**Outdoor dropout fuse cutout, 15 kV, 100 A**

**Who and why**
- For utilities protecting overhead lines and pole transformers.
- After a fault, the fuse holder must drop open by itself, so that a crew on the ground sees which one has blown. A line worker refits it with a hookstick.

**Ratings**
- 15 kV, 50 Hz, 100 A continuous; breaks 8 kA; withstands a 110 kV impulse
- Creepage from live metal to earth: 250 mm or more
- Air clearance to earth: 120 mm or more
- Gap between live ends when open: 200 mm or more

**Use**
- Outdoors, −40 to +60 °C, in rain and sun
- Holder swings open by 120° or more
- Opening pull by hookstick: 50 to 130 N
- New link fitted on the ground with one spanner

**Size and mass**
- Up to 550 mm long when closed
- Up to 7 kg

**Must fit**
- Crossarm bracket with one M12 or 1/2 in bolt, either close to the body or about 30 mm further out. The unit leans 15 to 30° from upright.
- Bare conductors, 16 to 120 mm² in standard sizes
- Button-head fuse link to IEEE C37.42, 19 mm button
- Hookstick finger up to 16 mm; portable loadbreak tool

**Loads**
- Conductor pull: 200 N at each terminal, outward along the unit
- Rough closing or a hard drop: 500 N downward along the unit at the holder's lower support
- Loadbreak tool: 130 N on its anchor point

**Volume and making**
- 30,000 a year
- We make line hardware. Assembly is handwork in jigs, with simple presses; there is no automatic line.

## Design

**What has to happen in a fault**

The product has two lives. For years it carries 100 A in the rain. Then, once, it must break up to 8 kA and fall open unaided. I take the long wait first, because insulation sets the size.

**The body**

Creepage of 250 mm is needed on each side of the earthed mounting. Two plain rods would use up 500 of the 550 mm before any fittings, so the surface has to be folded. Each half gets five sheds of 88 mm diameter at 17 mm pitch and one of 73 mm. The large ones give about 43 mm of surface per pitch (214 in all), the small one 22, and waist and end about 50 at the top: roughly 285 mm there. At the lower end the opening for the fittings reaches 21 mm further in, which leaves about 260. The body is 360 mm long.

A glass-fibre core with rubber sheds would be lighter. But it needs a metal band clamped round its middle, which puts earth under the fuse too, and its skin must stand hot fuse gas for decades. The mass limit leaves room for glazed porcelain: about 1.14 litres, or 2.7 kg. Steel inserts cemented into it keep earth on the underside.

Fired porcelain scatters by up to 3 % in size. The furthest cavity floor is 121.5 mm from the middle, so it can wander 3.6 mm. A 4 mm bed of cement at the floor takes that up while a jig holds the inserts true. Off-centre grooves in the cavities and notches in the inserts key the cement.

The centre insert's tail sets the lean at 26°, with a round hole and a slot for the two bolt positions. The 500 N acts 138 mm above the insulator's axis. With the bolt in the slot, the round hole stands free in bending: 500 N × 213 mm on about 160 mm³ is 660 MPa. Plain carbon steel would yield, so this insert is 42CrMo4 at 32 HRC, which yields near 850 MPa. It is tempered at 600 °C, so the zinc bath doesn't soften it. The end inserts see 270 MPa and can be C45.

**Latched for years, then free in a moment**

The holder's cap sits 3.4 mm deep in a socket with 45° walls in the top contact. A coil spring presses the contact on it: 2 mm wire, 20 mm mean diameter and five active coils give 3.5 N/mm, which at 15 mm of compression is about 53 N. With friction of 0.2, sliding up the wall takes some 80 N at the cap.

That is right for a hookstick, but the holder weighs only about 9 N and can't pull itself out. A much weaker spring would let it fall, but wind could then shake it out too. So the latch stays firm and the holder gets shorter instead. Its tube is hinged to a trunnion by a toggle pin 32 mm from the main pivot. Folding 40° turns that short link from 49° to 89° off the line to the cap, and the cap sinks about 20 mm. It needs 7.9: the 3.4 of the socket plus the 4.5 by which the contact can follow before its guide pin's head stops it.

The fuse link itself holds the toggle. Its tail runs over a sprung flipper to a clamp bolt on the trunnion. While the tail is taut, the flipper's horns lock the lower ferrule. When the element melts, the spring's 0.54 N m pulls the tail with about 14 N, the horns clear, and the toggle folds.

**Arc and recoil**

The link burns inside a fibre liner of 13 mm bore, whose gas puts out the arc. Glass-epoxy wound over the liner carries the pressure. A tube open at both ends would recoil less, but it would blow hot gas at the top contact and hood. I close the top with the cap and vent downward. Each MPa of gas then lifts the holder with 133 N. The coil spring adds only 14 N over the 4 mm of free rise, so solid stops must take over: a collar behind the contact meets the hood, and the trunnion's cams meet shoulders in the hinge. If the top insert took it all, each MPa of gas would put about 80 MPa into its steel, so the peak pressure and the stops' shares must be worked out before release.

**Current past a loose hinge**

The pivots are 12 mm in 12.6 mm slots, so that the holder can be hung from the ground. Such a joint is a poor conductor. Two cams on the trunnion therefore press on two leaf contacts of 1.5 × 11 mm, at 3 A/mm² each. The leaves are silvered CuCr1Zr, and stainless leaves behind them keep up the force as the copper relaxes. I expect about 40 N a side, to be measured.

At the top, the contact's foot passes through the hood and lies right under the terminal, so the current needn't cross stainless steel. The terminals are 27 × 3 mm tinned copper; 200 N on the thickest conductor, 20 mm from the bolt head's edge, gives about 100 MPa, so the strip must be half-hard. Each clamp keeper has two grooves, for 16 to 50 and 70 to 120 mm².

**Making 30,000 a year**

- Hood, terminals, contacts, hook support, clamp seats and flipper are stamped. Bends stay at one thickness or more inside, and larger in spring tempers.
- Hinge, trunnion, ferrules and clamp keepers are investment cast in bronze or brass, since they combine slots, stops and lugs that would otherwise be assemblies. Bores and seats are machined.
- Inserts are forged and galvanised. The cap is turned from bar.
- The tube is wound on its liner and turned at the ends to leave 0.15 mm on the diameter for glue.
- Bolts, washers, nuts, rivets, spacers, spring pins and the fuse link are bought.

At each end a single M8 carriage bolt holds the fittings to the insert. Pegs on the hood, hook support and hinge enter holes in the inserts, so a fitter can't assemble them askew.

**Order of assembly**

The three inserts are cemented in turn, each cavity upward. The contact goes into the hood over spring and collar, and the guide pin is riveted; the hook rod is welded to its support. These and the top terminal are bolted to the top insert. The contacts are riveted to the hinge, which is bolted on below with its terminal, and the clamps follow. The ferrules are bonded and pinned to the tube, then the trunnion and flipper are riveted on. Link, cap and clamp bolt complete the holder, which is hung in the hinge and swung shut.

**Check against the brief**

- Creepage: met, about 260 mm at the lower end and more at the top. Porcelain fired 3 % small still leaves 252.
- Clearance to earth: met. The exposed part of the lower end insert is nearest, 131 mm along and 46 across, so 139 mm straight through the porcelain and more round it.
- Open gap: met, about 240 mm from the foot of the hook rod to the lower bolt.
- Length: met, 457 mm over the terminals and clamps.
- Mass: met by estimate, about 5.5 kg; to be weighed.
- Lean: met, 26° on a level bracket. The hole and slot, 13.5 mm wide and 29 mm apart, take either bolt.
- Swing: met. It hangs near 143° and has a hard stop at 168°.
- Opening pull: to be tested. The 80 N at the cap is about 95 N at the ring, which is nearer the pivot, and it rises as the spring is pressed further. The contact's own leaf adds to it, by an amount still to be calculated.
- Hookstick: met at the ring, which opens 30 mm. The trunnion's eye, by which the crew lifts and hangs the holder, is over 20 mm deep. A mouth of 16 mm would leave the thickest finger no play, so it is 18 wide, which gives 1 mm a side. That finger is still to be tried there.
- Loadbreak tool: met for strength, with 147 MPa at the foot of the 8 mm horn and about 200 in the hook support at its upper peg, in steel that yields at 355; the fit is to be tried.
- Conductors: grooves cover the standard sizes; grip to be tested.
- Terminal pull: met with half-hard strip, about 100 MPa in copper that yields at 180 or more.
- 500 N at the lower support: met, but with thin margins. The centre insert has 1.3 to yield. So has the lower end insert, at 270 against about 340 MPa.
- Link change: met. The 19 mm button fits within the cap's 22 mm thread. The cap turns by hand, and one 10 mm spanner frees the tail.
- 100 A heating, 8 kA breaking, 110 kV impulse, and working in ice and cold: to be tested. So is the tube's paint, which must shield the glass-epoxy from rain and sun.

One trade-off and one open question remain. Porcelain makes up about half of the mass. And nothing locks the cutout open: to secure an outage, the crew must take the holder away. The utility has yet to be asked whether its safety rules allow that.

design.py (build123d, millimetres) builds the pieces and their assembly, and ends with product, the parts list, where each made piece names the folder of its shop programs. Its other words: bodies: what moves as one, the first standing still; joins: how the copies of a body hold; joints: a tree, each at 0 in the pose drawn; after: joints that move first; holds_by: the pair that keeps a setting, or hand, or load; lifts_off: kept on by its weight, or free to be pulled out; flexible: thin and springy; stops: copies that meet at the end of a range; followers: pushed along until they touch; springs: their two ends; cables: drawn only; order: each copy with the way it comes from, and how far; show: about six seconds of the product at work; stands: false if it is held, hung or bolted down; mounted: what a wall, door or bench holds; set: formed after fitting; comes_out: pulls right out; tube: a soft hose that may be pinched shut; flexes: a piece that bends as the hinge; in_place: wound, tied or threaded where it sits; yearly: how many are made in a year; spec: the ratings, loads, sizes and flows of such a product; turn: leaves its place by turning; tools: tool points with their payload. Part 1 of 2:

FILE: design.py
"""Outdoor dropout fuse cutout, 15 kV 100 A. The pieces are drawn along x, hood at +x, fuse holder above the insulator."""
from math import cos, radians, sin, sqrt, tan

from build123d import *


# Insulator. The places of the fixed pieces count from its middle.
INSULATOR_L, END_D, CORE_D, WAIST_D, WAIST_L = 360, 68, 54, 69, 58
END_L, TOP_R, BOTTOM_R = 43, 11, 4
SHED_D, SHEDS, SHED_X, SHED_PITCH, SMALL_SHED_D = 88, 5, 42, 17, 73
SHED_TIP, SHED_ROOT, SHED_R = 4, 10.5, 2.2
CAVITY_D, CAVITY_LIP_R, WAIST_CAVITY_Z, CEMENT_BED, PLUG_RISE = 28, 2, 14, 4, 8.5
CEMENT_GROOVE_D, CEMENT_GROOVE_R, CEMENT_GROOVES = 31, 4, [(0, 1, 9), (0, -1, 24)]  # off centre, so that they key the cement against pulling and turning

# Inserts
ROD_D, FLAT_T, FLAT_BLEND, FORGE_DRAFT = 16, 8, 14, 16
NOTCH_DEPTH, NOTCH_R, NOTCH_PITCH = 1.5, 8, 11
INSERT_LEG, INSERT_BEND_R, INSERT_FLAT_Z, INSERT_TOP, INSERT_W = 44, 20, 36, 70, 21
BOLT_Z, BOLT_HOLE, SQUARE_HOLE = 55, 9, 8.8  # for the largest galvanised neck of DIN 603 M8
KEY_D, KEY_HOLE, KEY_H, HOOD_KEY_H, KEY_Z = 4, 4.4, 2, 0.9, (BOLT_Z - 10, BOLT_Z + 10)  # pegs hold hood, hooks and hinge in line on the inserts
TAIL_Z, TAIL_ANGLE, TAIL_L, TAIL_W, TAIL_T, TAIL_BEND_R, TAIL_EDGE_R, TAIL_END_R, TAIL_BLEND = -54, 26, 70, 26, 10, 12, 3.2, 3, (3.5, 11.5)
MOUNT_HOLE, MOUNT_HOLE_AT, MOUNT_SLOT_AT, MOUNT_SLOT_L = 13.5, 23, 52, 18  # ISO 273 for M12; it also takes the 1/2 in bolt of an IEEE C37.42 crossarm bracket

# Fuse holder. Its places count from the pivot.
PIVOT_X, PIVOT_Z, LEAN = -183, 113, 2.5
TUBE_X, TUBE_Z, TUBE_L, TUBE_D, LINER_D, BORE = 2, 50, 300, 25, 18, 13
FERRULE_BORE, BOND = 24, 0.15  # the tube's ends are turned to leave this glue line
SLEEVE_D, SLEEVE_L, SOCKET_L, CORED_D, MOUTH_PROUD = 31, 36, 30, 23, 1
SPIGOT_L = SLEEVE_L + MOUTH_PROUD, SOCKET_L + 0.5
UPPER_X = TUBE_X + TUBE_L - SOCKET_L
PIN_D, PIN_L, PIN_OFFSET, PIN_BOSS_D, UPPER_PIN_X, LOWER_PIN_X = 3, 24, 12.5, 9, 15, 22
THREAD_D, THREAD_PITCH, THREAD_PLAY, NECK_L, RELIEF_L, NECK_RELIEF_D, CAP_RELIEF_D = 22, 1.5, 0.1, 14, 3, 19.6, 22.4  # cap and neck share the play, which leaves room for the silver
RING_AT, RING_D, RING_WIRE, WEB_T, RIB_D = (8, 44), 35.5, 5.5, 3, 5
WEB = [(7, 14), (8, 26.5), (17, 29), (31, 13)]
BUTTON_D, BUTTON_T, CABLE_D, LOOP_R, LOOP_T = 19, 2, 4, 5.7, 3  # button-head link to IEEE C37.42
LINK_SHANK_D, LINK_SHANK_L, ELEMENT_D, ELEMENT_L, LINK_SLEEVE_D, LINK_SLEEVE_L = 6, 20, 2, 25, 8, 130
CAP_D, CAP_SKIRT, CAP_FLOOR, NOSE_D, NOSE_L, NOSE_R, CROWN_R = 27, 14.5, 3, 19, 11, 4, 30
CORNER_Y = NOSE_D / 2 - NOSE_R
CORNER_Z = NOSE_L - CROWN_R + sqrt((CROWN_R - NOSE_R) ** 2 - CORNER_Y**2)
KNURLS, KNURL_DEPTH, CAP_EDGE = 60, 0.3, 0.8
SEAT_X = UPPER_X + SLEEVE_L + NECK_L
TOGGLE, LUG_R, LUG_W, STOP_L, FORK_W, SIDE_PLAY = (19, 26), 6, 12, 10, 21, 0.3
AXLE_D, AXLE_HOLE, TOGGLE_HOLE = 5, 5.2, 5.1
AXLE_HEAD_D, AXLE_HEAD_T, AXLE_BORE, AXLE_BORE_L, ROLLED_D, ROLLED_T = 9, 1.5, 3.5, 2, 7.5, 1
CATCH_R, CATCH_T, CATCH_W, CATCH_ANGLES, FINGER_T, FINGER_W = 19, 3.5, 22, (100, 114), 5, 12
PIVOT_D, PIVOT_SPAN, LOBE_SPAN, LOBE_EDGE, FLARE_L, BODY_W, GAP_W = 12, 64, 49, 0.8, 6, 25, 20
SECTOR_R, SECTOR_ANGLE = 11.5, -135  # it runs under the hinge's shoulder and keeps the holder in until it is 100 degrees open
STOP_ARM_L, STOP_ARM_T = 22, 8
HUB_R, BRIDGE_Z, WALL_X, WALL_T, FLOOR_Z, FLOOR_T, CABLE_BOLT_X, CABLE_BOLT_D = 10, 17, 15, 4, -17, 8, 25, 6
CAM_X, CAM_Z, CAM_R, PEG_AT, PEG_D, PEG_SPAN = 5.5, -8, 5.5, (9, 13.5), 4, 36  # the cams leave the leaves after 7 degrees, while the top spring still drives
EYE, EYE_T, EYE_W, KEYHOLE_W, KEYHOLE_TOP = [(21, 29.5), (42, 10), (37, -20)], 2.5, 22, 18, 23  # the mouth gives a 16 mm hookstick finger 1 mm a side
FLIPPER_T, FLIPPER_W, ARM_W, WEB_Z, FLIPPER_HEEL, FLIPPER_L = 1.2, 19.2, 14, 9.5, 9.5, 38
ARMED, FLIP, FOLD, HANG, SWING = 125, 90, 40, 143, 168
FLIPPER_PATH = [(-FLIPPER_HEEL, WEB_Z + FLIPPER_T / 2), (FLIPPER_L, WEB_Z + FLIPPER_T / 2), (FLIPPER_L + 8, -9)]
FLIPPER_TIP_R, CABLE_NOTCH = 3, 3
EAR = [(-6, WEB_Z - FLIPPER_T), (-6, -5.5, 4), (6, -5.5, 4), (14.5, 0, 1), (18.4, -1.3, 0.8), (19.1, -6.7, 0.6), (22, -8.5, 1), (26, 1.5, 4), (26, WEB_Z - FLIPPER_T)]  # its horn rides on the ferrule's toe with a ramp of 18 degrees
COIL_WIRE, COIL_D, COIL_PITCH, COIL_LEG, COIL_LEAN, COIL_SPLAY, COIL_PRELOAD = 1.8, 15, 1.9, 14, 20, 4, 25  # 0.54 N m and 950 MPa when armed
ARBOR_D, ARBOR_BORE, ARBOR_L = 12, 5.3, 16
COIL_ANGLE = 7 * 360 + 270 + COIL_LEAN - ARMED - COIL_SPLAY
COIL_L = COIL_PITCH * COIL_ANGLE / 360
COIL_ARM = (WEB_Z - (COIL_D + COIL_WIRE) / 2 * cos(radians(COIL_SPLAY))) / sin(radians(COIL_SPLAY))
HOLDER = Pos(PIVOT_X, 0, PIVOT_Z) * Rot(0, LEAN, 0)
CAP_AT = Pos(SEAT_X + BUTTON_T, 0, TUBE_Z) * Rot(0, 90, 0)

# Hood, top contact and hooks
HOOD_X, HOOD_T, HOOD_W, HOOD_DEPTH, HOOD_Z, HOOD_CORNER = 175, 1.5, 44, 23, (40, 170), 9
CONTACT_T, CONTACT_W, CONTACT_R, SOCKET_D, SOCKET_H = 1.5, 34, 3, 11, 4.5
FOOT_W, FOOT_FLARE_Z, HOOD_SLOT_W, HOOD_SLOT_Z = 25, (78, 96), 26, (68.5, 79)  # the contact's foot passes through the hood and lies right under the terminal
NOSE = (HOLDER * CAP_AT * Pos(0, 0, CORNER_Z - CORNER_Y)).position
SOCKET_X, SOCKET_Z = NOSE.X + 2 * CORNER_Y + NOSE_R * sqrt(2) - SOCKET_D / 2 - SOCKET_H, NOSE.Z
ROOT_X, ROOT_Z = HOOD_X + CONTACT_T / 2, 70
BACKSTOP = (142, 129.5)  # a hump behind the socket stops a holder that is slammed shut
CONTACT_PATH = [(ROOT_X, 42), (ROOT_X, ROOT_Z), BACKSTOP, (SOCKET_X + CONTACT_T / 2, 134.5), (SOCKET_X + CONTACT_T / 2, 166), (161, 182)]
SPRING_D, SPRING_WIRE = 22, 2  # it centres on the socket's cone
SPRING_X = SOCKET_X + CONTACT_T + SOCKET_H + SPRING_WIRE - (SPRING_D - SOCKET_D) / 2
SPRING_L = HOOD_X - HOOD_T - SPRING_X
GUIDE_D, GUIDE_HEAD_D, GUIDE_HEAD_T, GUIDE_HOLE, FOLLOW = 4, 7, 2, 5.5, 4.5
RECOIL, COLLAR_D, COLLAR_BORE = 4, 8, 4.3  # after the same rise the collar meets the hood, and the cams the hinge's shoulders
TENON_D, TENON_HOLE, PEEN_D, PEEN_T = 3, 3.1, 4.6, 0.8
GUIDE_X = SOCKET_X + SOCKET_H + CONTACT_T
GUIDE_L = HOOD_X + FOLLOW - GUIDE_X
COLLAR_L = round(HOOD_X - HOOD_T - GUIDE_X - RECOIL)
TOP_INSERT_X = HOOD_X - HOOD_T - FLAT_T / 2
SUPPORT_T, SUPPORT_W, SUPPORT_R, SUPPORT_Z = 4, 30, 6, 117
SUPPORT_X = TOP_INSERT_X - (FLAT_T + SUPPORT_T) / 2
HOOK_D, HOOK_R = 8, 10
HORN = [(108, 18.5, SUPPORT_Z - 1), (99, 23, 173), (122, 37, 171)]  # they close in on the ferrule to under 2 mm a side
SUPPORT_PATH = [(SUPPORT_X, 39), (SUPPORT_X, 78), (137, SUPPORT_Z), (HORN[0][0] + HOOK_D / 2, SUPPORT_Z)]

# Hinge and lower contacts
HINGE_X, HINGE_W, TONGUE_T, TONGUE_W, TONGUE_Z = -152, 60, 10, 24, 42
SHELF_T, SHELF_Z, WINDOW_W, CHEEK_T, POCKET_W, RIM_W, RIM_H = 4, (68, 103), 25, 5, 12.6, 3, 1
FINGER_TIP, CHEEK_NOSE = (-164, 126, 2.5), (-267, 151, 19)
SHOULDER_X, LEDGE_X, LEDGE_Z, LEDGE_W = CAM_X + CAM_R + RECOIL, -15, -12, 5.5  # from the pivot, inside the cheeks
LEAD_IN, TIP_LEAD, TOP_LEAD, TOP_LEAD_L = 3, 8, 4, 50  # bevels inside the fingers
CAST_R = 1
LOWER_INSERT_X = HINGE_X + FLAT_T / 2
LEAF_T, LEAF_W, LEAF_Y, BACKUP_T, BACKUP_R = 1.5, 11, 19, 0.8, 6.5
LEAF_FOOT, LEAF_END, LEAF_TOP, LEAF_END_R = 70, PIVOT_X + 1, PIVOT_Z + CAM_Z - CAM_R, 5
RIVET_D, RIVET_HOLE, RIVET_Z = 3, 3.1, (76, 85.5)

# Terminals
BAR_T, BAR_W, BAR_Z, LIP_HOLE = 3, 27, 35, 11
TOP_BAR_X, LOWER_BAR_X, LIP_X = HOOD_X + CONTACT_T + BAR_T / 2, HINGE_X - TONGUE_T - BAR_T / 2, -216.5
TOP_BAR_PATH = [(TOP_BAR_X, 88), (TOP_BAR_X, BAR_Z), (236, BAR_Z)]
LOWER_BAR_PATH = [(LOWER_BAR_X, 66), (LOWER_BAR_X, BAR_Z), (LIP_X, BAR_Z), (LIP_X, 49)]
TOP_CLAMP_X, LOWER_CLAMP_X = 224, -199
CLAMP_T, SEAT_W, KEEPER_W = 2, 24, 22
SEAT_PATH = [(-22, -7), (-15, -CLAMP_T / 2), (15, -CLAMP_T / 2), (22, -7)]
KEEPER_Z, KEEPER_SPAN, ROCKER_R, ROCKER_SLOT, TAB_W, TAB_T, TAB_TOP = -14, 32, 25, 18, 6, 2.5, 4.5
GROOVES = [(-9, 4.5, 4.5), (11.5, 7, 6)]  # place, radius, depth: for conductors of 16 to 50 and 70 to 120 mm2
BOLT_L, WASHER_D, WASHER_T, LOCK_T, CABLE_LOCK_T = 35, 18, 1.6, 2, 1.6

ACROSS, ALONG = Rot(90, 0, 0), Rot(0, 90, 0)
UP, DOWN = (Align.CENTER, Align.CENTER, Align.MIN), (Align.CENTER, Align.CENTER, Align.MAX)


def polar(radius, angle):
    return radius * cos(radians(angle)), radius * sin(radians(angle))


def outline(corners):
    """A face through corners (x, y) or (x, y, radius)."""
    with BuildSketch() as face:
        with BuildLine():
            FilletPolyline([c[:2] for c in corners], radius=[c[2] if len(c) > 2 else 0 for c in corners], close=True)
        make_face()
    return face.sketch


def strip(path, thickness, radius, width, plane=Plane.XZ):
    """Flat stock bent along its middle line, with that inside radius."""
    with BuildPart() as bar:
        with BuildLine(plane) as line:
            FilletPolyline(path, radius=radius + thickness / 2)
        start, then = (plane.from_local_coords(p) for p in path[:2])
        with BuildSketch(Plane(start, x_dir=plane.z_dir, z_dir=then - start)):
            Rectangle(width, thickness)
        sweep(path=line.wire())
    return bar.part


def socket(depth):
    """A grooved cavity for an insert, from its floor along z."""
    with BuildPart() as cavity:
        Cylinder(CAVITY_D / 2, depth, align=UP, rotation=(0, 0, 90))
        with Locations(CEMENT_GROOVES):
            Torus(CEMENT_GROOVE_D / 2 - CEMENT_GROOVE_R, CEMENT_GROOVE_R, rotation=(0, 0, 90))
    return cavity.part


END_SOCKET, WAIST_SOCKET = Plane.YZ.offset(-INSERT_LEG - CEMENT_BED), Pos(0, 0, WAIST_CAVITY_Z) * Rot(180, 0, 0)


def end_cavity():
    """The socket for an end insert, and the notch that it leaves by."""
    with BuildPart() as cavity:
        add(END_SOCKET * socket(2 * END_L))
        with BuildSketch():
            with Locations((END_L - CAVITY_D / 2, 0)):
                RectangleRounded(2 * END_L, CAVITY_D, 11)
        extrude(amount=END_D)
    return cavity.part


INSERTS = [Pos(TOP_INSERT_X, 0, 0), Pos(LOWER_INSERT_X, 0, 0) * Rot(0, 0, 180)]


def make_insulator():
    core, end = CORE_D / 2, INSULATOR_L / 2
    half = [(WAIST_L / 2 - 3, WAIST_D / 2, 4), (WAIST_L / 2 + 2, core, SHED_R)]
    for k, d in enumerate([SHED_D] * SHEDS + [SMALL_SHED_D]):
        x = SHED_X + k * SHED_PITCH
        half += [(x - SHED_ROOT / 2, core, SHED_R), (x - SHED_TIP / 2, d / 2, SHED_R), (x + SHED_TIP / 2, d / 2, SHED_R), (x + SHED_ROOT / 2, core, SHED_R)]
    half += [(end - END_L - 1, core, SHED_R), (end - END_L + 3, END_D / 2, 4)]
    top, bottom = half + [(end, END_D / 2, TOP_R), (end, 0, 0)], half + [(end, END_D / 2, BOTTOM_R), (end, 0, 0)]
    with BuildPart() as insulator:
        with BuildSketch():
            add(outline([(-x, r, f) for x, r, f in reversed(bottom)] + top))
        revolve(axis=Axis.X)
        skin = insulator.part.shell()
        with Locations(INSERTS):
            add(end_cavity(), mode=Mode.SUBTRACT)
        fillet(insulator.edges(Select.NEW).filter_by(lambda edge: skin.distance_to(edge @ 0.5) < 0.01), CAVITY_LIP_R)
        add(WAIST_SOCKET * socket(WAIST_D), mode=Mode.SUBTRACT)
    return insulator.part


def notches(count):
    """Corrugations on both sides of a rod that runs from the origin along x."""
    with BuildSketch() as cuts:
        with Locations([(NOTCH_PITCH * (k + 0.8), side * (ROD_D / 2 + NOTCH_R - NOTCH_DEPTH)) for k in range(count) for side in (-1, 1)]):
            Circle(NOTCH_R)
    return cuts.sketch


def forged(thickness, width):
    """A round-edged section whose sides run out to the parting line with draft."""
    r = thickness / 2
    centre, (y, x) = width / 2 - r, polar(r, FORGE_DRAFT)
    with BuildSketch() as face:
        SlotOverall(width, thickness, rotation=90) if centre else Circle(r)
        ridge = [(x, centre + y), (0, centre + r * r / y), (-x, centre + y)]
        Polygon(*ridge, *[(-u, -v) for u, v in ridge], align=None)
    return face.sketch


def make_end_insert():
    blend_z = INSERT_FLAT_Z - FLAT_BLEND
    with BuildPart() as insert:
        with BuildLine(Plane.XZ):
            FilletPolyline((-INSERT_LEG, 0), (0, 0), (0, blend_z), radius=INSERT_BEND_R)
        with BuildSketch(Plane.YZ.offset(-INSERT_LEG)):
            add(forged(ROD_D, ROD_D), rotation=90)
        sweep()
        with BuildSketch(Plane.XY.offset(blend_z)):
            add(forged(ROD_D, ROD_D))
        with BuildSketch(Plane.XY.offset(INSERT_FLAT_Z)) as flat:
            add(forged(FLAT_T, INSERT_W))
        loft()
        extrude(flat.sketch, INSERT_TOP - INSERT_FLAT_Z)
        with BuildSketch(Plane.XZ):
            with Locations((-INSERT_LEG, 0)):
                add(notches(2))
        extrude(amount=ROD_D, both=True, mode=Mode.SUBTRACT)
        with Locations(Plane.YZ * Pos(0, BOLT_Z)):
            Hole(BOLT_HOLE / 2)
        with Locations([Plane.YZ * Pos(0, z) for z in KEY_Z]):
            Hole(KEY_HOLE / 2)
    return insert.part


TAIL = Pos(0, 0, TAIL_Z) * Rot(0, 90 + TAIL_ANGLE, 0)  # x runs along the centre insert's tail


def make_centre_insert():
    top, neck, shoulder = WAIST_CAVITY_Z - CEMENT_BED, *(Plane(TAIL * Pos(x, 0) * ALONG) for x in TAIL_BLEND)
    with BuildPart() as insert:
        with BuildSketch(shoulder) as flat:
            RectangleRounded(TAIL_T, TAIL_W, TAIL_EDGE_R)
        with BuildSketch(neck) as rod:
            Circle(ROD_D / 2)
        loft()
        with BuildLine():
            FilletPolyline(neck.origin, TAIL.position, (0, 0, top), radius=TAIL_BEND_R)
        sweep(rod.sketch)
        extrude(flat.sketch, TAIL_L - TAIL_BLEND[1])
        fillet(insert.faces().sort_by(Axis.Z)[0].edges(), TAIL_END_R)
        with BuildSketch(Plane.XZ):
            with Locations(Location((0, top), -90)):
                add(notches(3))
        extrude(amount=ROD_D, both=True, mode=Mode.SUBTRACT)
        with BuildSketch(Plane(TAIL)):
            with Locations((MOUNT_HOLE_AT, 0)):
                Circle(MOUNT_HOLE / 2)
            with Locations((MOUNT_SLOT_AT, 0)):
                SlotOverall(MOUNT_SLOT_L, MOUNT_HOLE)
        extrude(amount=FLAT_T, both=True, taper=-7, mode=Mode.SUBTRACT)
    return insert.part


def make_end_plug():
    with BuildPart() as plug:
        with BuildSketch(Plane.YZ.offset(PLUG_RISE)):
            RectangleRounded(CAVITY_D + 1, CAVITY_D + 1, 8)
        extrude(amount=-2 * END_L)
        add(end_cavity(), mode=Mode.INTERSECT)
        add(END_SOCKET * socket(INSERT_LEG))
        add(make_end_insert(), mode=Mode.SUBTRACT)
    return plug.part


def make_centre_plug():
    with BuildPart() as plug:
        add(WAIST_SOCKET * socket(WAIST_CAVITY_Z + WAIST_D / 2 - 3))
        add(make_centre_insert(), mode=Mode.SUBTRACT)
    return plug.part


HOOD_PATH = [(x, y * (HOOD_W - HOOD_T) / 2) for x, y in ((HOOD_X - HOOD_DEPTH, -1), (HOOD_X - HOOD_T / 2, -1), (HOOD_X - HOOD_T / 2, 1), (HOOD_X - HOOD_DEPTH, 1))]


def keys(x, height):
    """The two pegs that enter an end insert."""
    with BuildPart() as pegs:
        with Locations([Plane.YZ.offset(x + height / 2) * Pos(0, z) for z in KEY_Z]):
            Cylinder(KEY_D / 2, abs(height))
    return pegs.part


def make_hood():
    with BuildPart() as hood:
        add(strip(HOOD_PATH, HOOD_T, HOOD_T, HOOD_Z[1] - HOOD_Z[0], Plane.XY.offset(sum(HOOD_Z) / 2)))
        fillet(hood.edges().filter_by(Axis.Y).group_by(Axis.X)[0], HOOD_CORNER)
        with BuildSketch(Plane.YZ.offset(HOOD_X)):
            with Locations((0, BOLT_Z)):
                Rectangle(SQUARE_HOLE, SQUARE_HOLE)
            with Locations((0, SOCKET_Z)):
                Circle(GUIDE_HOLE / 2)
            with Locations((0, sum(HOOD_SLOT_Z) / 2)):
                Rectangle(HOOD_SLOT_W, HOOD_SLOT_Z[1] - HOOD_SLOT_Z[0])
        extrude(amount=-HOOD_T, mode=Mode.SUBTRACT)
        add(keys(HOOD_X - HOOD_T, -HOOD_KEY_H))
        add(keys(HOOD_X, -HOOD_KEY_H), mode=Mode.SUBTRACT)
    return hood.part


def make_top_contact():
    with BuildPart() as contact:
        add(strip(CONTACT_PATH, CONTACT_T, CONTACT_R, CONTACT_W))
        fillet(contact.faces().sort_by(Axis.Z)[-1].edges().sort_by(SortBy.LENGTH)[:2], CONTACT_W / 2 - 1)
        with BuildSketch(Plane.YZ):
            Polygon((FOOT_W / 2, 0), (CONTACT_W / 2, 0), (CONTACT_W / 2, FOOT_FLARE_Z[1]), (FOOT_W / 2, FOOT_FLARE_Z[0]), align=None)
            mirror(about=Plane.YZ)
        extrude(amount=TOP_BAR_X, mode=Mode.SUBTRACT)
        mouth = SOCKET_D / 2 + SOCKET_H
        for x, mode, top_r, lip_r in (SOCKET_X + CONTACT_T, Mode.ADD, CONTACT_T, 0), (SOCKET_X, Mode.SUBTRACT, 0, CONTACT_T):
            with BuildSketch(Plane((x, 0, SOCKET_Z))):
                add(outline([(-1, 0), (SOCKET_H, 0), (SOCKET_H, SOCKET_D / 2, top_r), (0, mouth, lip_r), (0, mouth + 1), (-1, mouth + 1)]))
            revolve(axis=Axis((0, 0, SOCKET_Z), (1, 0, 0)), mode=mode)
        with BuildSketch(Plane.YZ.offset(SOCKET_X)):
            with Locations((0, BOLT_Z)):
                Rectangle(SQUARE_HOLE, SQUARE_HOLE)
            with Locations((0, SOCKET_Z)):
                Circle(TENON_HOLE / 2)
        extrude(amount=TOP_BAR_X - SOCKET_X, mode=Mode.SUBTRACT)
    return contact.part


def make_ring(outside, inside, height):
    with BuildPart() as ring:
        Cylinder(outside / 2, height, align=UP)
        Hole(inside / 2)
    return ring.part


def make_contact_spring():
    return make_ring(SPRING_D, SPRING_D - 2 * SPRING_WIRE, SPRING_L)


def make_guide_pin(peened=True):
    with BuildPart() as pin:
        Cylinder(GUIDE_D / 2, GUIDE_L, align=UP)
        with Locations((0, 0, GUIDE_L)):
            Cylinder(GUIDE_HEAD_D / 2, GUIDE_HEAD_T, align=UP)
        chamfer(pin.edges().sort_by(Axis.Z)[-1], 0.5)
        Cylinder(TENON_D / 2, CONTACT_T, align=DOWN)
        with Locations((0, 0, -CONTACT_T)):
            d = PEEN_D if peened else TENON_D
            Cylinder(d / 2, PEEN_T * (PEEN_D / d) ** 2, align=DOWN)
    return pin.part


def make_hook_support():
    with BuildPart() as support:
        add(strip(SUPPORT_PATH, SUPPORT_T, SUPPORT_R, SUPPORT_W))
        with Locations(Plane.YZ.offset(SUPPORT_X) * Pos(0, BOLT_Z)):
            Hole(BOLT_HOLE / 2)
        add(keys(SUPPORT_X + SUPPORT_T / 2, KEY_H))
        add(keys(SUPPORT_X - SUPPORT_T / 2, KEY_H), mode=Mode.SUBTRACT)
    return support.part


HOOK_PATH = [Vector(x, -y, z) for x, y, z in reversed(HORN)] + [Vector(p) for p in HORN]


def make_hook_rod():
    with BuildPart() as rod:
        with BuildLine():
            FilletPolyline(HOOK_PATH, radius=HOOK_R)
        with BuildSketch(Plane(HOOK_PATH[0], z_dir=HOOK_PATH[1] - HOOK_PATH[0])):
            Circle(HOOK_D / 2)
        sweep()
    return rod.part


def terminal(path, clamp_x):
    with BuildPart() as bar:
        add(strip(path, BAR_T, BAR_T, BAR_W))
        with Locations((path[0][0], 0, BOLT_Z), (clamp_x, 0, path[1][1])):
            Box(SQUARE_HOLE, SQUARE_HOLE, SQUARE_HOLE, mode=Mode.SUBTRACT)
    return bar.part


def make_top_terminal():
    return terminal(TOP_BAR_PATH, TOP_CLAMP_X)


def make_lower_terminal():
    with BuildPart() as bar:
        add(terminal(LOWER_BAR_PATH, LOWER_CLAMP_X))
        with Locations((LIP_X, 0, BAR_Z)):  # window through the bend of the lip, for the keeper's tab
            Box(LIP_HOLE, LIP_HOLE, LIP_HOLE, mode=Mode.SUBTRACT)
    return bar.part


def make_clamp_seat():
    with BuildPart() as seat:
        add(strip(SEAT_PATH, CLAMP_T, CLAMP_T, SEAT_W, Plane.YZ))
        Box(SQUARE_HOLE, SQUARE_HOLE, CLAMP_T, align=DOWN, mode=Mode.SUBTRACT)
    return seat.part


def make_clamp_keeper():
    """On one conductor it rocks until its other side bears on the seat as a heel; its round back keeps the nut square."""
    face, tab = -CLAMP_T, SEAT_W / 2 + 0.5
    with BuildPart() as keeper:
        with BuildSketch(Plane.YZ):
            with Locations((0, (face + KEEPER_Z) / 2)):
                Rectangle(KEEPER_SPAN, face - KEEPER_Z)
            with Locations((0, KEEPER_Z + ROCKER_R)):
                Circle(ROCKER_R, mode=Mode.INTERSECT)
            fillet(vertices().group_by(Axis.Y)[-1], 2.3)
            with Locations((0, face)):
                for y, radius, depth in GROOVES:
                    with Locations((y, radius - depth)):
                        Circle(radius, mode=Mode.SUBTRACT)
        extrude(amount=KEEPER_W / 2, both=True)
        with BuildSketch(Plane.XZ):  # the tab lies against the seat's end on every conductor, so that the keeper can't turn
            add(outline([(0, KEEPER_Z + 1), (tab + TAB_T, KEEPER_Z + 1, 4), (tab + TAB_T, TAB_TOP, 1), (tab, TAB_TOP, 0.5), (tab, face - 1, 0.5), (0, face - 1)]))
        extrude(amount=TAB_W / 2, both=True)
        with BuildSketch():
            RectangleRounded(BOLT_HOLE, ROCKER_SLOT, 2)
        extrude(amount=2 * KEEPER_Z, mode=Mode.SUBTRACT)
    return keeper.part


def make_hinge():
    low, high = SHELF_Z
    with BuildSketch() as cheek:
        add(outline([(HINGE_X, low), (HINGE_X, high), (FINGER_TIP[0], high), FINGER_TIP, CHEEK_NOSE, (HINGE_X - TONGUE_T, low)]))
    with BuildSketch() as pocket:
        with Locations((PIVOT_X, PIVOT_Z)):
            Circle(POCKET_W / 2)
        floor, roof = PIVOT_Z - POCKET_W / 2, PIVOT_Z + POCKET_W / 2
        ramp = [(PIVOT_X + SHOULDER_X + 2, floor), (HINGE_X - SHELF_T, high)]
        Polygon((PIVOT_X, floor), *ramp, (HINGE_X, high), (HINGE_X, roof + 3), (PIVOT_X + 12, roof), (PIVOT_X, roof), align=None)
    with BuildSketch() as field:
        add(outline([(HINGE_X, low), (HINGE_X, FINGER_TIP[1] - 2), CHEEK_NOSE, (HINGE_X - TONGUE_T, low)]))
        offset(amount=-RIM_W)
        offset(pocket.sketch, RIM_W, mode=Mode.SUBTRACT)
    with BuildPart() as hinge:
        with BuildSketch(Plane.XZ.offset(HINGE_W / 2)):
            add(cheek.sketch)
            add(pocket.sketch, mode=Mode.SUBTRACT)
        extrude(amount=-CHEEK_T)
        fillet(hinge.faces().sort_by(Axis.Y)[0].edges().filter_by(lambda edge: edge.center().Z > low + 1), CAST_R)
        with BuildSketch(Plane.XZ.offset(HINGE_W / 2)):
            add(field.sketch)
        extrude(amount=-RIM_H, mode=Mode.SUBTRACT)
        inside = Plane.XZ.offset(HINGE_W / 2 - CHEEK_T)
        tip = inside.from_local_coords(FINGER_TIP[:2])
        for along, lead, reach in (Vector(0, 0, -1), TIP_LEAD, TIP_LEAD), (tip - inside.from_local_coords(CHEEK_NOSE[:2]), TOP_LEAD, TOP_LEAD_L):  # lead-in for the trunnion
            with BuildSketch(Plane(tip, x_dir=(0, -1, 0), z_dir=along)):
                Polygon((0, 0), (0, lead), (LEAD_IN, 0), align=None)
            extrude(amount=reach, both=True, mode=Mode.SUBTRACT)
        with BuildSketch(inside):  # the recoil shoulder, and the ledge that stops the falling holder
            under, stop = PIVOT_Z + LEDGE_Z, PIVOT_Z - STOP_ARM_T / 2
            add(outline([(PIVOT_X + SHOULDER_X, floor), (PIVOT_X + SHOULDER_X, under), (HINGE_X - SHELF_T, under), *reversed(ramp)]))
            add(outline([(PIVOT_X + LEDGE_X, under), (PIVOT_X + LEDGE_X, stop, CAST_R), (PIVOT_X - STOP_ARM_L - 0.5, stop), (PIVOT_X - STOP_ARM_L + 2.5, under, CAST_R)]))
        extrude(amount=-LEDGE_W)
        mirror(about=Plane.XZ)
        with BuildSketch(Plane.YZ.offset(HINGE_X)):
            Polygon((-TONGUE_W / 2, TONGUE_Z), (TONGUE_W / 2, TONGUE_Z), (HINGE_W / 2, low), (-HINGE_W / 2, low), align=None)
        extrude(amount=-TONGUE_T)
        with BuildSketch(Plane.YZ.offset(HINGE_X)):
            with Locations((0, (low + high) / 2)):
                Rectangle(HINGE_W - 2 * CHEEK_T, high - low)
                Rectangle(WINDOW_W, high - low, mode=Mode.SUBTRACT)
        extrude(amount=-SHELF_T)
        fillet(hinge.edges().filter_by(Axis.Z).filter_by_position(Axis.X, HINGE_X - SHELF_T, HINGE_X - SHELF_T).filter_by_position(Axis.Z, low, under), CAST_R / 2)
        with BuildSketch(Plane.YZ.offset(HINGE_X)):
            with Locations((0, BOLT_Z)):
                Rectangle(BOLT_HOLE, BOLT_HOLE)
            with Locations([(y, z) for y in (-LEAF_Y, LEAF_Y) for z in RIVET_Z]):
                Circle(RIVET_HOLE / 2)
        extrude(amount=-TONGUE_T, mode=Mode.SUBTRACT)
        add(keys(HINGE_X, KEY_H))
    return hinge.part


def leaf_path(depth):
    """The middle line of a lower leaf, so deep under the shelf and the cam."""
    x, z = HINGE_X - SHELF_T - depth, LEAF_TOP - depth
    return [(x, LEAF_FOOT), (x, z), (LEAF_END, z)]


LEAF_PATH, BACKUP_PATH, LEAF_R = leaf_path(LEAF_T / 2), leaf_path(LEAF_T + BACKUP_T / 2), BACKUP_R + BACKUP_T


def leaf(path, thickness, radius):
    with BuildPart() as spring:
        add(strip(path, thickness, radius, LEAF_W))
        fillet(spring.edges().filter_by(Axis.Z).group_by(Axis.X)[0] + spring.edges().filter_by(Axis.X).group_by(Axis.Z)[0], LEAF_END_R)
        with Locations([Plane.YZ.offset(path[0][0]) * Pos(0, z) for z in RIVET_Z]):
            Hole(RIVET_HOLE / 2)
    return spring.part


def make_lower_contact():
    return leaf(LEAF_PATH, LEAF_T, LEAF_R)


def make_backup_leaf():
    return leaf(BACKUP_PATH, BACKUP_T, BACKUP_R)


PINS = [(LOWER_PIN_X, PIN_OFFSET), (UPPER_X + UPPER_PIN_X, PIN_OFFSET), (UPPER_X + UPPER_PIN_X, -PIN_OFFSET)]
PIN_GROOVES = [x - TUBE_X for x, _ in PINS[:2]]


def make_tube():
    with BuildPart() as tube:
        with BuildSketch(Plane.YZ):
            Circle((FERRULE_BORE - BOND) / 2)
        extrude(amount=TUBE_L)
        with BuildSketch(Plane.YZ.offset(SPIGOT_L[0])):
            Circle(TUBE_D / 2)
        extrude(amount=TUBE_L - sum(SPIGOT_L))
        with Locations(Plane.YZ):
            Hole(LINER_D / 2)
        with Locations([Plane.YZ.offset(x) for x in PIN_GROOVES]):  # the ferrules' pins and the glue key into these grooves
            Torus(PIN_OFFSET, PIN_D / 2, mode=Mode.SUBTRACT)
    return tube.part


def make_liner():
    with BuildPart() as liner:
        with BuildSketch(Plane.YZ):
            Circle(LINER_D / 2)
            Circle(BORE / 2, mode=Mode.SUBTRACT)
        extrude(amount=TUBE_L)
    return liner.part


def make_upper_ferrule(machined=True):
    with BuildPart() as ferrule:
        with BuildSketch(Plane.YZ):
            Circle(SLEEVE_D / 2)
        extrude(amount=SLEEVE_L)
        fillet(ferrule.edges().sort_by(Axis.X)[-1], 2)
        with BuildSketch(Plane.YZ.offset(SLEEVE_L)):
            Circle(NECK_RELIEF_D / 2)
        extrude(amount=RELIEF_L)
        with BuildSketch(Plane.YZ.offset(SLEEVE_L + RELIEF_L)):
            Circle(THREAD_D / 2)
        extrude(amount=NECK_L - RELIEF_L)
        chamfer(ferrule.edges().sort_by(Axis.X)[-1], 1)
        with BuildSketch(Plane.XZ):
            Polygon(*reversed(WEB), align=None)
        extrude(amount=WEB_T / 2, both=True)
        for foot, head in WEB[:2], WEB[2:]:
            way = Plane.XZ.from_local_coords(Vector(head) - Vector(foot))
            with Locations(Plane(Plane.XZ.from_local_coords(foot), z_dir=way)):
                Cylinder(RIB_D / 2, way.length, align=UP)
        with Locations(Plane.XZ * Pos(RING_AT)):
            Torus(RING_D / 2, RING_WIRE / 2)
        with Locations([Plane.XZ * Pos(UPPER_PIN_X, z) for z in (-PIN_OFFSET, PIN_OFFSET)]):
            Cylinder(PIN_BOSS_D / 2, PIN_L)
            if machined:
                Hole(PIN_D / 2)
        with Locations(Plane.YZ):
            Cylinder(FERRULE_BORE / 2 if machined else CORED_D / 2, SOCKET_L, align=UP, mode=Mode.SUBTRACT)
            if machined:
                Hole(BORE / 2)
    return ferrule.part


def make_lower_ferrule(machined=True):
    mouth = TUBE_X + MOUTH_PROUD
    with BuildPart() as ferrule:
        with BuildSketch(Plane.XZ):  # fork
            with Locations(TOGGLE):
                Circle(LUG_R)
                Rectangle(2 * LUG_R, TUBE_Z - TOGGLE[1], align=(Align.CENTER, Align.MIN))
        extrude(amount=FORK_W / 2, both=True)
        with Locations(Plane.XZ * Pos(TOGGLE)):
            Cylinder(TUBE_Z, LUG_W + 2 * SIDE_PLAY, mode=Mode.SUBTRACT)
            if machined:
                Hole(TOGGLE_HOLE / 2)
        with Locations(Plane.YZ.offset(mouth) * Pos(0, TUBE_Z)):
            Cylinder(SLEEVE_D / 2, SLEEVE_L, align=UP)
        root, tip = CATCH_ANGLES
        with BuildSketch(Plane.XZ):  # the finger stops the toggle on the trunnion's bridge
            add(outline([(mouth, TUBE_Z), (mouth, BRIDGE_Z + FINGER_T, 2), polar(CATCH_R, root), polar(CATCH_R - CATCH_T, root), (mouth, BRIDGE_Z), (mouth + FINGER_T, BRIDGE_Z), (mouth + FINGER_T, TUBE_Z)]))
        extrude(amount=FINGER_W / 2, both=True)
        with BuildSketch(Plane.XY.rotated((0, -root, 0))):  # its toe lies under the flipper's horns
            with Locations((CATCH_R - CATCH_T / 2, 0)):
                Rectangle(CATCH_T, CATCH_W)
        revolve(axis=-Axis.Y, revolution_arc=tip - root)
        with Locations(Plane.XZ * Pos(LOWER_PIN_X, TUBE_Z + PIN_OFFSET)):
            Cylinder(PIN_BOSS_D / 2, PIN_L)
            if machined:
                Hole(PIN_D / 2)
        with Locations(Plane.YZ * Pos(0, TUBE_Z)):
            Hole(FERRULE_BORE / 2 if machined else CORED_D / 2)
    return ferrule.part


ANVIL_Z = (Rot(0, -ARMED - FLIP, 0) * Pos(-FLIPPER_HEEL, 0, WEB_Z)).position.Z
SPRING_SEAT = [((COIL_D + COIL_WIRE) / 2 / cos(radians(COIL_LEAN)) - z * tan(radians(COIL_LEAN)), z) for z in (ANVIL_Z, BRIDGE_Z + 3)]
GAP = [(-20, FLOOR_Z), (WALL_X, FLOOR_Z), (WALL_X, ANVIL_Z), *SPRING_SEAT, (-20, BRIDGE_Z + 3)]

KEYHOLE = [(-KEYHOLE_W / 2, FLOOR_Z + FLOOR_T, 1), (KEYHOLE_W / 2, FLOOR_Z + FLOOR_T, 1), (KEYHOLE_W / 2, KEYHOLE_TOP, 7.5), (-KEYHOLE_W / 2, KEYHOLE_TOP, 7.5)]


def lifting_eye():
    back, floor = WALL_X + WALL_T, FLOOR_Z + FLOOR_T
    with BuildPart() as eye:
        with BuildSketch(Plane.XZ):
            with BuildLine():
                ThreePointArc(EYE)
                offset(amount=EYE_T, side=Side.RIGHT)
            make_face()
            add(outline([(WALL_X, FLOOR_Z, 1.5), (EYE[2][0], FLOOR_Z), (EYE[2][0] + 4, floor), (back, floor), (back, 0), (WALL_X, 0)]))
        extrude(amount=EYE_W / 2, both=True)
        with BuildSketch(Plane.YZ):
            side = [(EYE_W / 2, -TUBE_Z, 0), (EYE_W / 2, KEYHOLE_TOP - 3, 10), (LUG_W / 2, KEYHOLE_TOP + 2, 0), (LUG_W / 2, TUBE_Z, 0)]
            add(outline(side + [(-y, z, r) for y, z, r in reversed(side)]))
        extrude(amount=TUBE_Z, mode=Mode.INTERSECT)
        with BuildSketch(Plane.YZ.offset(back)):
            add(outline(KEYHOLE))
        extrude(amount=TUBE_Z, mode=Mode.SUBTRACT)
    return eye.part


def lobes():
    """Beside each pivot, upright in the hinge: the sector, the contact cam, past centre so that its leaf urges the holder open, and the stop arm."""
    with BuildPart() as lobe:
        with BuildSketch(Plane.XZ):
            Circle(SECTOR_R)
            Polygon((0, 0), polar(2 * SECTOR_R, SECTOR_ANGLE), (2 * CAM_X, 2 * CAM_Z), align=None, mode=Mode.INTERSECT)
            with Locations((CAM_X, CAM_Z)):
                Circle(CAM_R)
                Rectangle(2 * CAM_R, -CAM_Z, align=(Align.CENTER, Align.MIN))
            Rectangle(STOP_ARM_L, STOP_ARM_T, rotation=180 - SWING, align=(Align.MIN, Align.CENTER))
            Circle(PIVOT_D / 2 - 1)
            fillet(vertices().filter_by(lambda corner: abs(corner.Y - CAM_Z) > 0.01), CAST_R)
        extrude(amount=LOBE_SPAN / 2, both=True)
        chamfer(lobe.faces().filter_by(Plane.XZ).edges(), LOBE_EDGE)
    return lobe.part


def make_trunnion(machined=True):
    back = WALL_X + WALL_T
    with BuildPart() as trunnion:
        with BuildSketch(Plane.XZ):
            add(outline([(-HUB_R, -HUB_R, HUB_R - 0.5), (back, -HUB_R, 5), (back, 5, 10), (WALL_X - 1, BRIDGE_Z, 2.5), (TUBE_X, BRIDGE_Z, 1), (-HUB_R, 4, HUB_R - 0.5)]))
        extrude(amount=BODY_W / 2, both=True)
        fillet(trunnion.faces().filter_by(Plane.XZ).edges(), CAST_R)
        with BuildSketch():  # pivots, flared into the body
            flank = [(0, PIVOT_SPAN / 2, 0), (PIVOT_D / 2, PIVOT_SPAN / 2, CAST_R), (PIVOT_D / 2, BODY_W / 2 + FLARE_L, 4), (HUB_R - CAST_R - 0.2, BODY_W / 2, 0)]
            add(outline([(x, -y, r) for x, y, r in flank] + flank[::-1]))
        revolve(axis=Axis.Y)
        add(Rot(0, -LEAN, 0) * lobes())
        with BuildSketch(Plane.YZ.offset(back)):
            add(outline(KEYHOLE))
        extrude(amount=TUBE_Z, mode=Mode.SUBTRACT)
        with Locations(Plane.XZ * Pos(PEG_AT)):
            Cylinder(PEG_D / 2, PEG_SPAN)
        with BuildSketch(Plane.XZ):  # toggle lug
            with Locations(TOGGLE):
                Circle(LUG_R)
            Polygon((back - 9, BRIDGE_Z - 5), (back - 1, BRIDGE_Z - 11), (TOGGLE[0] + 4, TOGGLE[1]), (TOGGLE[0] - 5, TOGGLE[1]), align=None)
            with Locations(Location(TOGGLE, -FOLD)):  # its nose stops the folded toggle
                reach = TUBE_Z - SLEEVE_D / 2 - TOGGLE[1]
                add(outline([(0, 0), (LUG_R, 1), (STOP_L, reach - 3), (STOP_L, reach, 1), (STOP_L - 5, reach, 3), (-1, LUG_R - 0.2)]))
        extrude(amount=LUG_W / 2, both=True)
        add(lifting_eye())
        with BuildSketch(Plane.XZ):  # room for the flipper, with the anvil that it strikes
            Polygon(*GAP, align=None)
        extrude(amount=GAP_W / 2, both=True, mode=Mode.SUBTRACT)
        if machined:
            with Locations(Plane.XZ):
                Hole(AXLE_HOLE / 2)
            with Locations(Plane.XZ * Pos(TOGGLE)):
                Hole(TOGGLE_HOLE / 2)
            with Locations((CABLE_BOLT_X, 0, FLOOR_Z)):
                Cylinder(CABLE_BOLT_D / 2, FLOOR_T, align=UP, mode=Mode.SUBTRACT)
    return trunnion.part


def make_flipper():
    web, side = FLIPPER_PATH[0][1], (FLIPPER_W - FLIPPER_T) / 2
    knee, tip = (Plane.XZ.from_local_coords(p) for p in FLIPPER_PATH[1:])
    with BuildPart() as flipper:
        add(strip([(-side, -FLIPPER_L), (-side, web), (side, web), (side, -FLIPPER_L)], FLIPPER_T, FLIPPER_T, 2 * FLIPPER_L, Plane.YZ))
        with BuildSketch(Plane.XZ):
            add(outline([*EAR, (EAR[-1][0], 2 * web), (EAR[0][0], 2 * web)]))
        extrude(amount=FLIPPER_W, both=True, mode=Mode.INTERSECT)
        add(strip(FLIPPER_PATH, FLIPPER_T, FLIPPER_TIP_R, ARM_W))
        with Locations(Plane(tip, z_dir=(tip - knee).cross(Vector(0, 1, 0)))):  # groove for the link's tail
            Cylinder(CABLE_NOTCH, 2 * FLIPPER_T, mode=Mode.SUBTRACT)
        with Locations(Plane.XZ):
            Hole(AXLE_HOLE / 2)
    return flipper.part


def make_flipper_spring():
    with BuildPart() as spring:
        wall = COIL_WIRE + 0.04
        Cylinder((COIL_D + wall) / 2, COIL_L + wall)
        Hole((COIL_D - wall) / 2)
        for angle, way, length in (0, 1, COIL_LEG), (-COIL_ANGLE, -1, COIL_ARM):
            with Locations(Rot(0, 0, angle) * Pos(COIL_D / 2, 0, way * COIL_L / 2) * Rot(-90 * way, 0, 0)):
                Cylinder(COIL_WIRE / 2, length, align=UP)
    return spring.part


def make_cap():
    with BuildPart() as cap:
        Cylinder(NOSE_D / 2, NOSE_L, align=UP)
        with Locations((0, 0, NOSE_L - CROWN_R)):
            Sphere(CROWN_R, mode=Mode.INTERSECT)
        fillet(cap.faces().filter_by(GeomType.CYLINDER).edges().sort_by(Axis.Z)[-1], NOSE_R)
        with Locations((0, 0, CAP_FLOOR)):
            Cylinder(CAP_D / 2, CAP_FLOOR + CAP_SKIRT, align=DOWN)
        chamfer(cap.edges().group_by(SortBy.LENGTH)[-1], CAP_EDGE)
        with BuildSketch(Plane.XY.offset(CAP_FLOOR)):
            with PolarLocations(CAP_D / 2, KNURLS):
                RegularPolygon(KNURL_DEPTH, 4)
        extrude(amount=-CAP_FLOOR - CAP_SKIRT, mode=Mode.SUBTRACT)
        Cylinder(THREAD_D / 2, CAP_SKIRT, align=DOWN, mode=Mode.SUBTRACT)
        Cylinder(CAP_RELIEF_D / 2, RELIEF_L, align=DOWN, mode=Mode.SUBTRACT)
    return cap.part


def make_link_head():
    with BuildPart() as link:
        Cylinder(LINK_SLEEVE_D / 2, LINK_SLEEVE_L, align=DOWN)
        Cylinder(BUTTON_D / 2, BUTTON_T, align=DOWN)
        with Locations((0, 0, -LINK_SHANK_L)):
            Cylinder(LINK_SHANK_D / 2 + 0.1, LINK_SLEEVE_L, align=DOWN, mode=Mode.SUBTRACT)
            Cylinder(ELEMENT_D / 2, ELEMENT_L, align=DOWN)
    return link.part


def make_link_tail():
    with BuildPart() as link:
        with Locations((0, 0, -LINK_SHANK_L - ELEMENT_L)):
            Cylinder(LINK_SHANK_D / 2, LINK_SHANK_L, align=DOWN)
    return link.part


def make_link_loop():
    """The end of the link's stranded tail, laid round the cable bolt and squeezed flat."""
    with BuildPart() as loop:
        with BuildSketch(Plane.YZ):
            with Locations((-LOOP_R, 0)):
                SlotOverall(CABLE_D + 1, LOOP_T, align=(Align.CENTER, Align.MAX))
        revolve(revolution_arc=180)
    return loop.part


def make_carriage_bolt(length):  # DIN 603 M8
    with BuildPart() as bolt:
        with BuildSketch(Plane.XZ):
            with BuildLine():
                Polyline((0, 4.5), (0, -length), (3.25, -length), (4, 0.75 - length), (4, 22 - length), (3.6, 22 - length), (3.6, 0), (10, 0))
                TangentArc((0, 4.5), (10, 0), tangent=(1, 0))
            make_face()
        revolve()
        Box(8, 8, 5, align=DOWN)
    return bolt.part


def hexagon(flats, height):
    with BuildPart() as head:
        Cylinder(flats / sqrt(3) + 0.1, height, align=UP)
        chamfer(head.edges().filter_by(GeomType.CIRCLE), 0.07 * flats)
        with BuildSketch():
            RegularPolygon(flats / 2, 6, major_radius=False)
        extrude(amount=height, mode=Mode.INTERSECT)
    return head.part


def make_nut():  # ISO 4032 M8
    with BuildPart() as nut:
        add(hexagon(13, 6.8))
        Hole(4)
    return nut.part


def make_cable_bolt():  # ISO 4017 M6 x 16
    with BuildPart() as bolt:
        add(hexagon(10, 4))
        Cylinder(3, 16, align=DOWN)
        chamfer(bolt.edges().sort_by(Axis.Z)[0], 0.6)
    return bolt.part


def make_lock_washer(outside, inside, thickness):  # DIN 127 B, as tightened
    with BuildPart() as washer:
        add(make_ring(outside, inside, thickness))
        with Locations(Location((outside / 2, 0, thickness / 2), (30, 0, 0))):
            Box(outside, 0.5, 4 * thickness, mode=Mode.SUBTRACT)
    return washer.part


def make_rivet(d, grip):
    with BuildPart() as rivet:
        with BuildSketch(Plane.XZ):
            with BuildLine():
                rim, crown = 0.875 * d, 0.6 * d
                TangentArc((0, crown), (rim, 0), tangent=(1, 0))
                Polyline((rim, 0), (d / 2, 0), (d / 2, -grip), (rim, -grip))
                TangentArc((0, -grip - crown), (rim, -grip), tangent=(1, 0))
                Line((0, crown), (0, -grip - crown))
            make_face()
        revolve()
    return rivet.part


def make_axle(grip):  # semi-tubular rivet, its hollow tip rolled over
    with BuildPart() as pin:
        for z, d, height, align in (grip / 2, AXLE_HEAD_D, AXLE_HEAD_T, UP), (-grip / 2, ROLLED_D, ROLLED_T, DOWN):
            with Locations((0, 0, z)):
                Cylinder(d / 2, height, align=align)
        Cylinder(AXLE_D / 2, grip)
        rims = pin.edges().filter_by(GeomType.CIRCLE).sort_by(Axis.Z)
        fillet([rims[0], rims[-1]], 0.8)
        with Locations((0, 0, -grip / 2 - ROLLED_T)):
            Cylinder(AXLE_BORE / 2, AXLE_BORE_L, align=UP, mode=Mode.SUBTRACT)
    return pin.part


def make_ferrule_pin():  # ISO 8752
    with BuildPart() as pin:
        Cylinder(PIN_D / 2, PIN_L)
        chamfer(pin.edges().filter_by(GeomType.CIRCLE), 0.3)
        Hole(PIN_D / 2 - 0.6)
        with Locations((PIN_D / 2, 0)):
            Box(PIN_D, 0.36, PIN_L, mode=Mode.SUBTRACT)
    return pin.part

FRAME = Pos(0, 0, TAIL_END_R - (TAIL * Pos(TAIL_L - TAIL_END_R, 0, TAIL_T / 2 - TAIL_END_R)).position.Z) * Rot(0, 0, -90)
SWUNG = FRAME * HOLDER
CLAMPS = [FRAME * Pos(TOP_CLAMP_X, 0, BAR_Z - BAR_T / 2), FRAME * Pos(LOWER_CLAMP_X, 0, BAR_Z - BAR_T / 2) * Rot(0, 0, 180)]
BOLTS = [FRAME * Pos(TOP_BAR_X + BAR_T / 2, 0, BOLT_Z) * ALONG, FRAME * Pos(LOWER_BAR_X - BAR_T / 2, 0, BOLT_Z) * Rot(0, -90, 0), *(clamp * Pos(0, 0, BAR_T) for clamp in CLAMPS)]
GRIPS = [BAR_T + HOOD_T + CONTACT_T + FLAT_T + SUPPORT_T, BAR_T + TONGUE_T + FLAT_T, BAR_T - KEEPER_Z, BAR_T - KEEPER_Z]
WASHERS = [bolt * Pos(0, 0, -grip) * Rot(180, 0, 0) for bolt, grip in zip(BOLTS, GRIPS)]
FLIPPER_AT, COIL_AT = SWUNG * Rot(0, -ARMED, 0), SWUNG * ACROSS * Rot(0, 0, COIL_LEAN)
CABLE_WASHER_AT = SWUNG * Pos(CABLE_BOLT_X, 0, FLOOR_Z - LOOP_T) * Rot(180, 0, 0)
RIVET_GRIP = SHELF_T + LEAF_T + BACKUP_T

if __name__ == "__main__":
    assembly = Compound(children=[
        FRAME * make_insulator(),  # Insulator-1
        FRAME * make_centre_insert(),  # Centre insert-1
        FRAME * make_centre_plug(),  # Centre plug-1
        *[FRAME * place * make_end_insert() for place in INSERTS],  # End insert
        *[FRAME * place * make_end_plug() for place in INSERTS],  # End plug
        FRAME * make_hood(),  # Hood-1
        FRAME * make_top_contact(),  # Top contact-1
        FRAME * Pos(SPRING_X, 0, SOCKET_Z) * ALONG * make_contact_spring(),  # Contact spring-1
        FRAME * Pos(GUIDE_X, 0, SOCKET_Z) * ALONG * make_guide_pin(),  # Guide pin-1
        FRAME * Pos(GUIDE_X, 0, SOCKET_Z) * ALONG * make_ring(COLLAR_D, COLLAR_BORE, COLLAR_L),  # Recoil collar-1
        FRAME * make_hook_support(),  # Hook support-1
        FRAME * make_hook_rod(),  # Hook rod-1
        FRAME * make_top_terminal(),  # Top terminal-1
        FRAME * make_lower_terminal(),  # Lower terminal-1
        *[place * make_clamp_seat() for place in CLAMPS],  # Clamp seat
        *[place * make_clamp_keeper() for place in CLAMPS],  # Clamp keeper
        *[place * make_carriage_bolt(BOLT_L) for place in BOLTS[:2]],  # Insert bolt
        *[place * make_carriage_bolt(BOLT_L) for place in BOLTS[2:]],  # Clamp bolt
        *[place * make_ring(WASHER_D, 8.4, WASHER_T) for place in WASHERS],  # Washer
        *[place * Pos(0, 0, WASHER_T) * make_ring(WASHER_D, 8.4, LOCK_T) for place in WASHERS],  # Lock washer
        *[place * Pos(0, 0, WASHER_T + LOCK_T) * make_nut() for place in WASHERS],  # Nut
        FRAME * make_hinge(),  # Hinge-1
        *[FRAME * Pos(0, y, 0) * make_lower_contact() for y in (-LEAF_Y, LEAF_Y)],  # Lower contact
        *[FRAME * Pos(0, y, 0) * make_backup_leaf() for y in (-LEAF_Y, LEAF_Y)],  # Backup leaf
        *[FRAME * Pos(HINGE_X, y, z) * ALONG * make_rivet(RIVET_D, RIVET_GRIP) for y in (-LEAF_Y, LEAF_Y) for z in RIVET_Z],  # Contact rivet
        SWUNG * make_trunnion(),  # Trunnion-1
        FLIPPER_AT * make_flipper(),  # Flipper-1
        COIL_AT * make_flipper_spring(),  # Flipper spring-1
        COIL_AT * Pos(0, 0, -ARBOR_L / 2) * make_ring(ARBOR_D, ARBOR_BORE, ARBOR_L),  # Arbor-1
        SWUNG * ACROSS * make_axle(PIVOT_SPAN),  # Flipper pin-1
        CABLE_WASHER_AT * make_ring(18, 6.4, WASHER_T),  # Cable washer-1
        CABLE_WASHER_AT * Pos(0, 0, WASHER_T) * make_lock_washer(11.8, 6.1, CABLE_LOCK_T),  # Cable lock washer-1
        CABLE_WASHER_AT * Pos(0, 0, WASHER_T + CABLE_LOCK_T) * make_cable_bolt(),  # Cable bolt-1
        SWUNG * ACROSS * Pos(TOGGLE) * Rot(180, 0, 0) * make_axle(FORK_W),  # Toggle pin-1
        SWUNG * make_lower_ferrule(),  # Lower ferrule-1
        SWUNG * Pos(TUBE_X, 0, TUBE_Z) * make_tube(),  # Tube-1
        SWUNG * Pos(TUBE_X, 0, TUBE_Z) * make_liner(),  # Liner-1
        SWUNG * Pos(UPPER_X, 0, TUBE_Z) * make_upper_ferrule(),  # Upper ferrule-1
        *[SWUNG * Pos(x, 0, TUBE_Z + z) * ACROSS * make_ferrule_pin() for x, z in PINS],  # Ferrule pin
        SWUNG * CAP_AT * make_link_head(),  # Link head-1
        SWUNG * CAP_AT * make_link_tail(),  # Link tail-1
        CABLE_WASHER_AT * make_link_loop(),  # Link loop-1
        SWUNG * CAP_AT * make_cap(),  # Cap-1
    ])


def point(place, x=0, y=0, z=0):
    return [round(v, 3) for v in (place * Pos(x, y, z)).position]


def way(place, x=0, y=0, z=0):
    return point(Rot(place.orientation), x, y, z)


def made(name, material, finish, **more):
    return {name: {"folder": name.lower().replace(" ", "_"), "material": material, "finish": finish, **more}}


def thread(male, d, pitch, start, end):
    return [{"male": male, "d": d, "pitch": pitch, "from": start, "to": end}]


def put(copies, side, travel=60):
    return {"put": copies.split(", "), "from": side, "travel": travel}


def bolt_up(k):
    head, tip = (way(BOLTS[k - 1], z=z) for z in (1, -1))
    return [put(f"Insert bolt-{k}" if k < 3 else f"Clamp bolt-{k - 2}", head, 36), *(put(f"{name}-{k}", tip, 20) for name in ("Washer", "Lock washer", "Nut"))]


X, BACK, Y, OPEN, BELOW = way(FRAME, 1), way(FRAME, -1), way(FRAME, y=1), way(FRAME, y=-1), [0, 0, -1]
TO_CAP, TO_MOUTH = way(SWUNG, 1), way(SWUNG, -1)
LATCH = [-3.2, 2.8]
LINK = "fuse link 15 kV 100 A type K, button head, IEEE C37.42"
product = {
    "name": "Outdoor dropout fuse cutout, 15 kV 100 A",
    "yearly": 30000,
    "pieces": {
        **made("Insulator", "porcelain", "#d3d6e0 porcelain"),
        **made("Centre insert", "alloy steel 42CrMo4", "galvanised steel"),
        **made("End insert", "steel C45", "galvanised steel"),
        **made("Centre plug", "cement", "#cfc5b4 cement"),
        **made("End plug", "cement", "#cfc5b4 cement"),
        **made("Hood", "stainless steel 304", "stainless steel"),
        **made("Top contact", "copper CuCr1Zr", "#77745f silver"),  # formed soft, then aged; socket and cams get contact grease
        **made("Contact spring", "stainless spring steel 301", "stainless steel"),
        **made("Guide pin", "stainless steel 304", "stainless steel", set=True),
        **made("Hook support", "structural steel S355", "galvanised steel"),
        **made("Hook rod", "structural steel S355", "galvanised steel"),
        **made("Top terminal", "copper ETP", "tin"),
        **made("Lower terminal", "copper ETP", "tin"),
        **made("Clamp seat", "brass C260", "tin"),
        **made("Clamp keeper", "brass CC754S", "tin"),
        **made("Hinge", "phosphor bronze", "#6f6a4e bronze"),  # cast CuSn10, like the trunnion
        **made("Lower contact", "copper CuCr1Zr", "silver"),
        **made("Backup leaf", "stainless spring steel 301", "stainless steel", flexible=True),
        **made("Trunnion", "phosphor bronze", "silver"),
        **made("Flipper", "stainless steel 304", "stainless steel"),
        **made("Flipper spring", "stainless spring steel 301", "stainless steel"),
        **made("Lower ferrule", "brass CC754S", "brass"),
